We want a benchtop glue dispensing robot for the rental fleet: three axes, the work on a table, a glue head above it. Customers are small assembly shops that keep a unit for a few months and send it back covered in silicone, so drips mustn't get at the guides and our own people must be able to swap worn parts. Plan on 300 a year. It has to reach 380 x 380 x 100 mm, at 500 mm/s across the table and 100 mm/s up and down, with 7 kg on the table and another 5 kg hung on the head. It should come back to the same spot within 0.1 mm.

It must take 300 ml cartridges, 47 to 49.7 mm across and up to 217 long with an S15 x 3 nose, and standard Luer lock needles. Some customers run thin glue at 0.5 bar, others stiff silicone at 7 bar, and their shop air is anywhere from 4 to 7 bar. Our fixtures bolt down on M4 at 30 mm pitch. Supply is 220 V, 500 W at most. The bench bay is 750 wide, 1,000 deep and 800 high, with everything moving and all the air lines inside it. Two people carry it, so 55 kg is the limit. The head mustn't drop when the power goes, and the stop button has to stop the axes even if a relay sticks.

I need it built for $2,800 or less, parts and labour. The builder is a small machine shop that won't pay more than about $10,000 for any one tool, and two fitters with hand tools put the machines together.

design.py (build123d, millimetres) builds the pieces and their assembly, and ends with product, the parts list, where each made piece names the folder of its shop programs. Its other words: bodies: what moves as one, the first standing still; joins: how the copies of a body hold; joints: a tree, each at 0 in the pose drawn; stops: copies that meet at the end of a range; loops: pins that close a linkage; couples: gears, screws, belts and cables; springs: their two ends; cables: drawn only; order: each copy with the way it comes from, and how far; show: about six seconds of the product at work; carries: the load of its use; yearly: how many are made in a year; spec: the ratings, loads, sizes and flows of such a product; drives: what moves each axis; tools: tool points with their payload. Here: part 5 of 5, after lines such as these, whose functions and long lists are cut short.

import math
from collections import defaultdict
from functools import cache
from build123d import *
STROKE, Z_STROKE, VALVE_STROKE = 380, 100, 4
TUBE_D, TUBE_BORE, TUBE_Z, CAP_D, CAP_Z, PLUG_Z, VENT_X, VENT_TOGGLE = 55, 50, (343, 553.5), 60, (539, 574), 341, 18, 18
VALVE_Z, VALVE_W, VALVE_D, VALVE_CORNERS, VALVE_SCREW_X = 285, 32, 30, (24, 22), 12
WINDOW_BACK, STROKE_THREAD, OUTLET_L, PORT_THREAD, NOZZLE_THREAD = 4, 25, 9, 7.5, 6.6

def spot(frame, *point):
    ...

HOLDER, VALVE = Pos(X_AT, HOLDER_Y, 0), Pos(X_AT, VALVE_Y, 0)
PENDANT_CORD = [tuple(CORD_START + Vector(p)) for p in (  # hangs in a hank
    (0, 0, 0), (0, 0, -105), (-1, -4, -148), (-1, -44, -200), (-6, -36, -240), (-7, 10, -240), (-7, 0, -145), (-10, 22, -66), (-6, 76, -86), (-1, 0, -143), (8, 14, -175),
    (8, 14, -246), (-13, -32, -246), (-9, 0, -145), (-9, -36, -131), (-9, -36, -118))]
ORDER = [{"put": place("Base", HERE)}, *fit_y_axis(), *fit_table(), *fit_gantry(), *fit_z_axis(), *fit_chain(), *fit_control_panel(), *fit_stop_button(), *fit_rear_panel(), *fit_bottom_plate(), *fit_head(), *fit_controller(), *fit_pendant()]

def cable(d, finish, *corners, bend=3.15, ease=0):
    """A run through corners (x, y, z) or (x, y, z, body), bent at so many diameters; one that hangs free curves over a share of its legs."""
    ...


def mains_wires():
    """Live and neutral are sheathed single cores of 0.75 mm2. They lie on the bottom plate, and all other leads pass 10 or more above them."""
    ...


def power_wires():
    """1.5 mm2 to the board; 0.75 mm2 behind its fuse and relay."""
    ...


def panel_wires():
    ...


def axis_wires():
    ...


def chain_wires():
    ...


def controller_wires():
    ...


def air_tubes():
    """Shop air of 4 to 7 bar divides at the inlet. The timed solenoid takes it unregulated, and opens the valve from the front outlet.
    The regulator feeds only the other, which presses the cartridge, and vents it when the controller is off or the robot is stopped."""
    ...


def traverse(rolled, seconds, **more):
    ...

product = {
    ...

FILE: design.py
    # Rails: mains 220 V 2.3 A from the fused inlet, through the front rocker and the filter, to the supply.
    # Earth: from the inlet to the rear panel's stud, on to the bottom plate, and from there by a wire each to the supply, the base and the control panel. Gantry and air controller carry 24 V only.
    # 24 V 14.6 A from the supply, whose minus is earthed, to the motion board: 1.5 A behind a 2 A fuse for itself, 0.5 A behind a 0.75 A fuse for the I/O socket, and 6 A behind a 7.5 A fuse and its relay for the drivers. 5 V 0.5 A and 3.3 V 0.1 A from its own converters.
    # Stop button, on the "stop" plug: one closed contact feeds the relay's coil, the brake and the air controller; the other feeds the drivers' step inputs. Either alone stops the axes.
    # The board watches the drivers' rail: under 21 V the brake closes and the dispenser shuts, and a rail that stays live shows a welded relay.
    # Y, X and Z motors, 2.8 A a phase: one DM542 each, by a 4 x 0.75 mm2 cable; step, direction and enable come from the board's "drive" plugs.
    # Z brake, 24 V 0.46 A: the board's "brake" switch. Home switches: the "home" inputs, three cores each. There are no encoders.
    # X cables climb the left column; Z cables climb the right one and run through the drag chain. Fan, 24 V 0.08 A: the "fan" plug.
    # Buttons, pendant and I/O: their own plugs. Air controller: 24 V and the trigger from the "dispenser" plug, by the round sockets, to the timer board, which switches both solenoids, 0.08 A each.
    # I/O socket: 24 V on pin 1, the user input on 4, ground on 5, and on 6 to 9 the four user outputs, which sink 0.1 A each.
    "cables": [*mains_wires(), *power_wires(), *panel_wires(), *axis_wires(), *controller_wires(), *air_tubes(), *chain_wires(), cable(6, "#8b8b88 rubber", *PENDANT_CORD)],
    "order": ORDER,
    "show": [traverse(1, 0.6, Y=100), {"move": {"Z": -50}, "seconds": 0.6}, {"move": {"valve": -VALVE_STROKE}, "seconds": 0.2}, traverse(0, 0.4), traverse(-1, 0.4),
             {"move": {"Y": -100}, "seconds": 0.9, "steady": True}, traverse(0, 0.4), traverse(1, 0.4), {"move": {"Y": 100}, "seconds": 0.9, "steady": True},
             {"move": {"valve": 0}, "seconds": 0.2}, {"move": {"Z": 0}, "seconds": 0.6}, traverse(0, 0.6, Y=0)],
    "carries": [{"on": ["Table-1"], "newtons": 70}, {"on": ["Tool plate-1"], "newtons": 50}],
    "spec": {"grams": 48000, "volts": 220, "watts": 500, "loads": [{"in": copy, "bar": 7} for copy in ("Holder tube-1", "Valve body-1")],
             "flows": [{"of": "glue", "bar": 7, "in": spot(HOLDER, 0, 0, PLUG_Z - 10), "out": spot(VALVE, 0, 0, VALVE_Z - OUTLET_L - 15), "open": {"valve": -VALVE_STROKE}, "shut": {"valve": 0}}]},
}
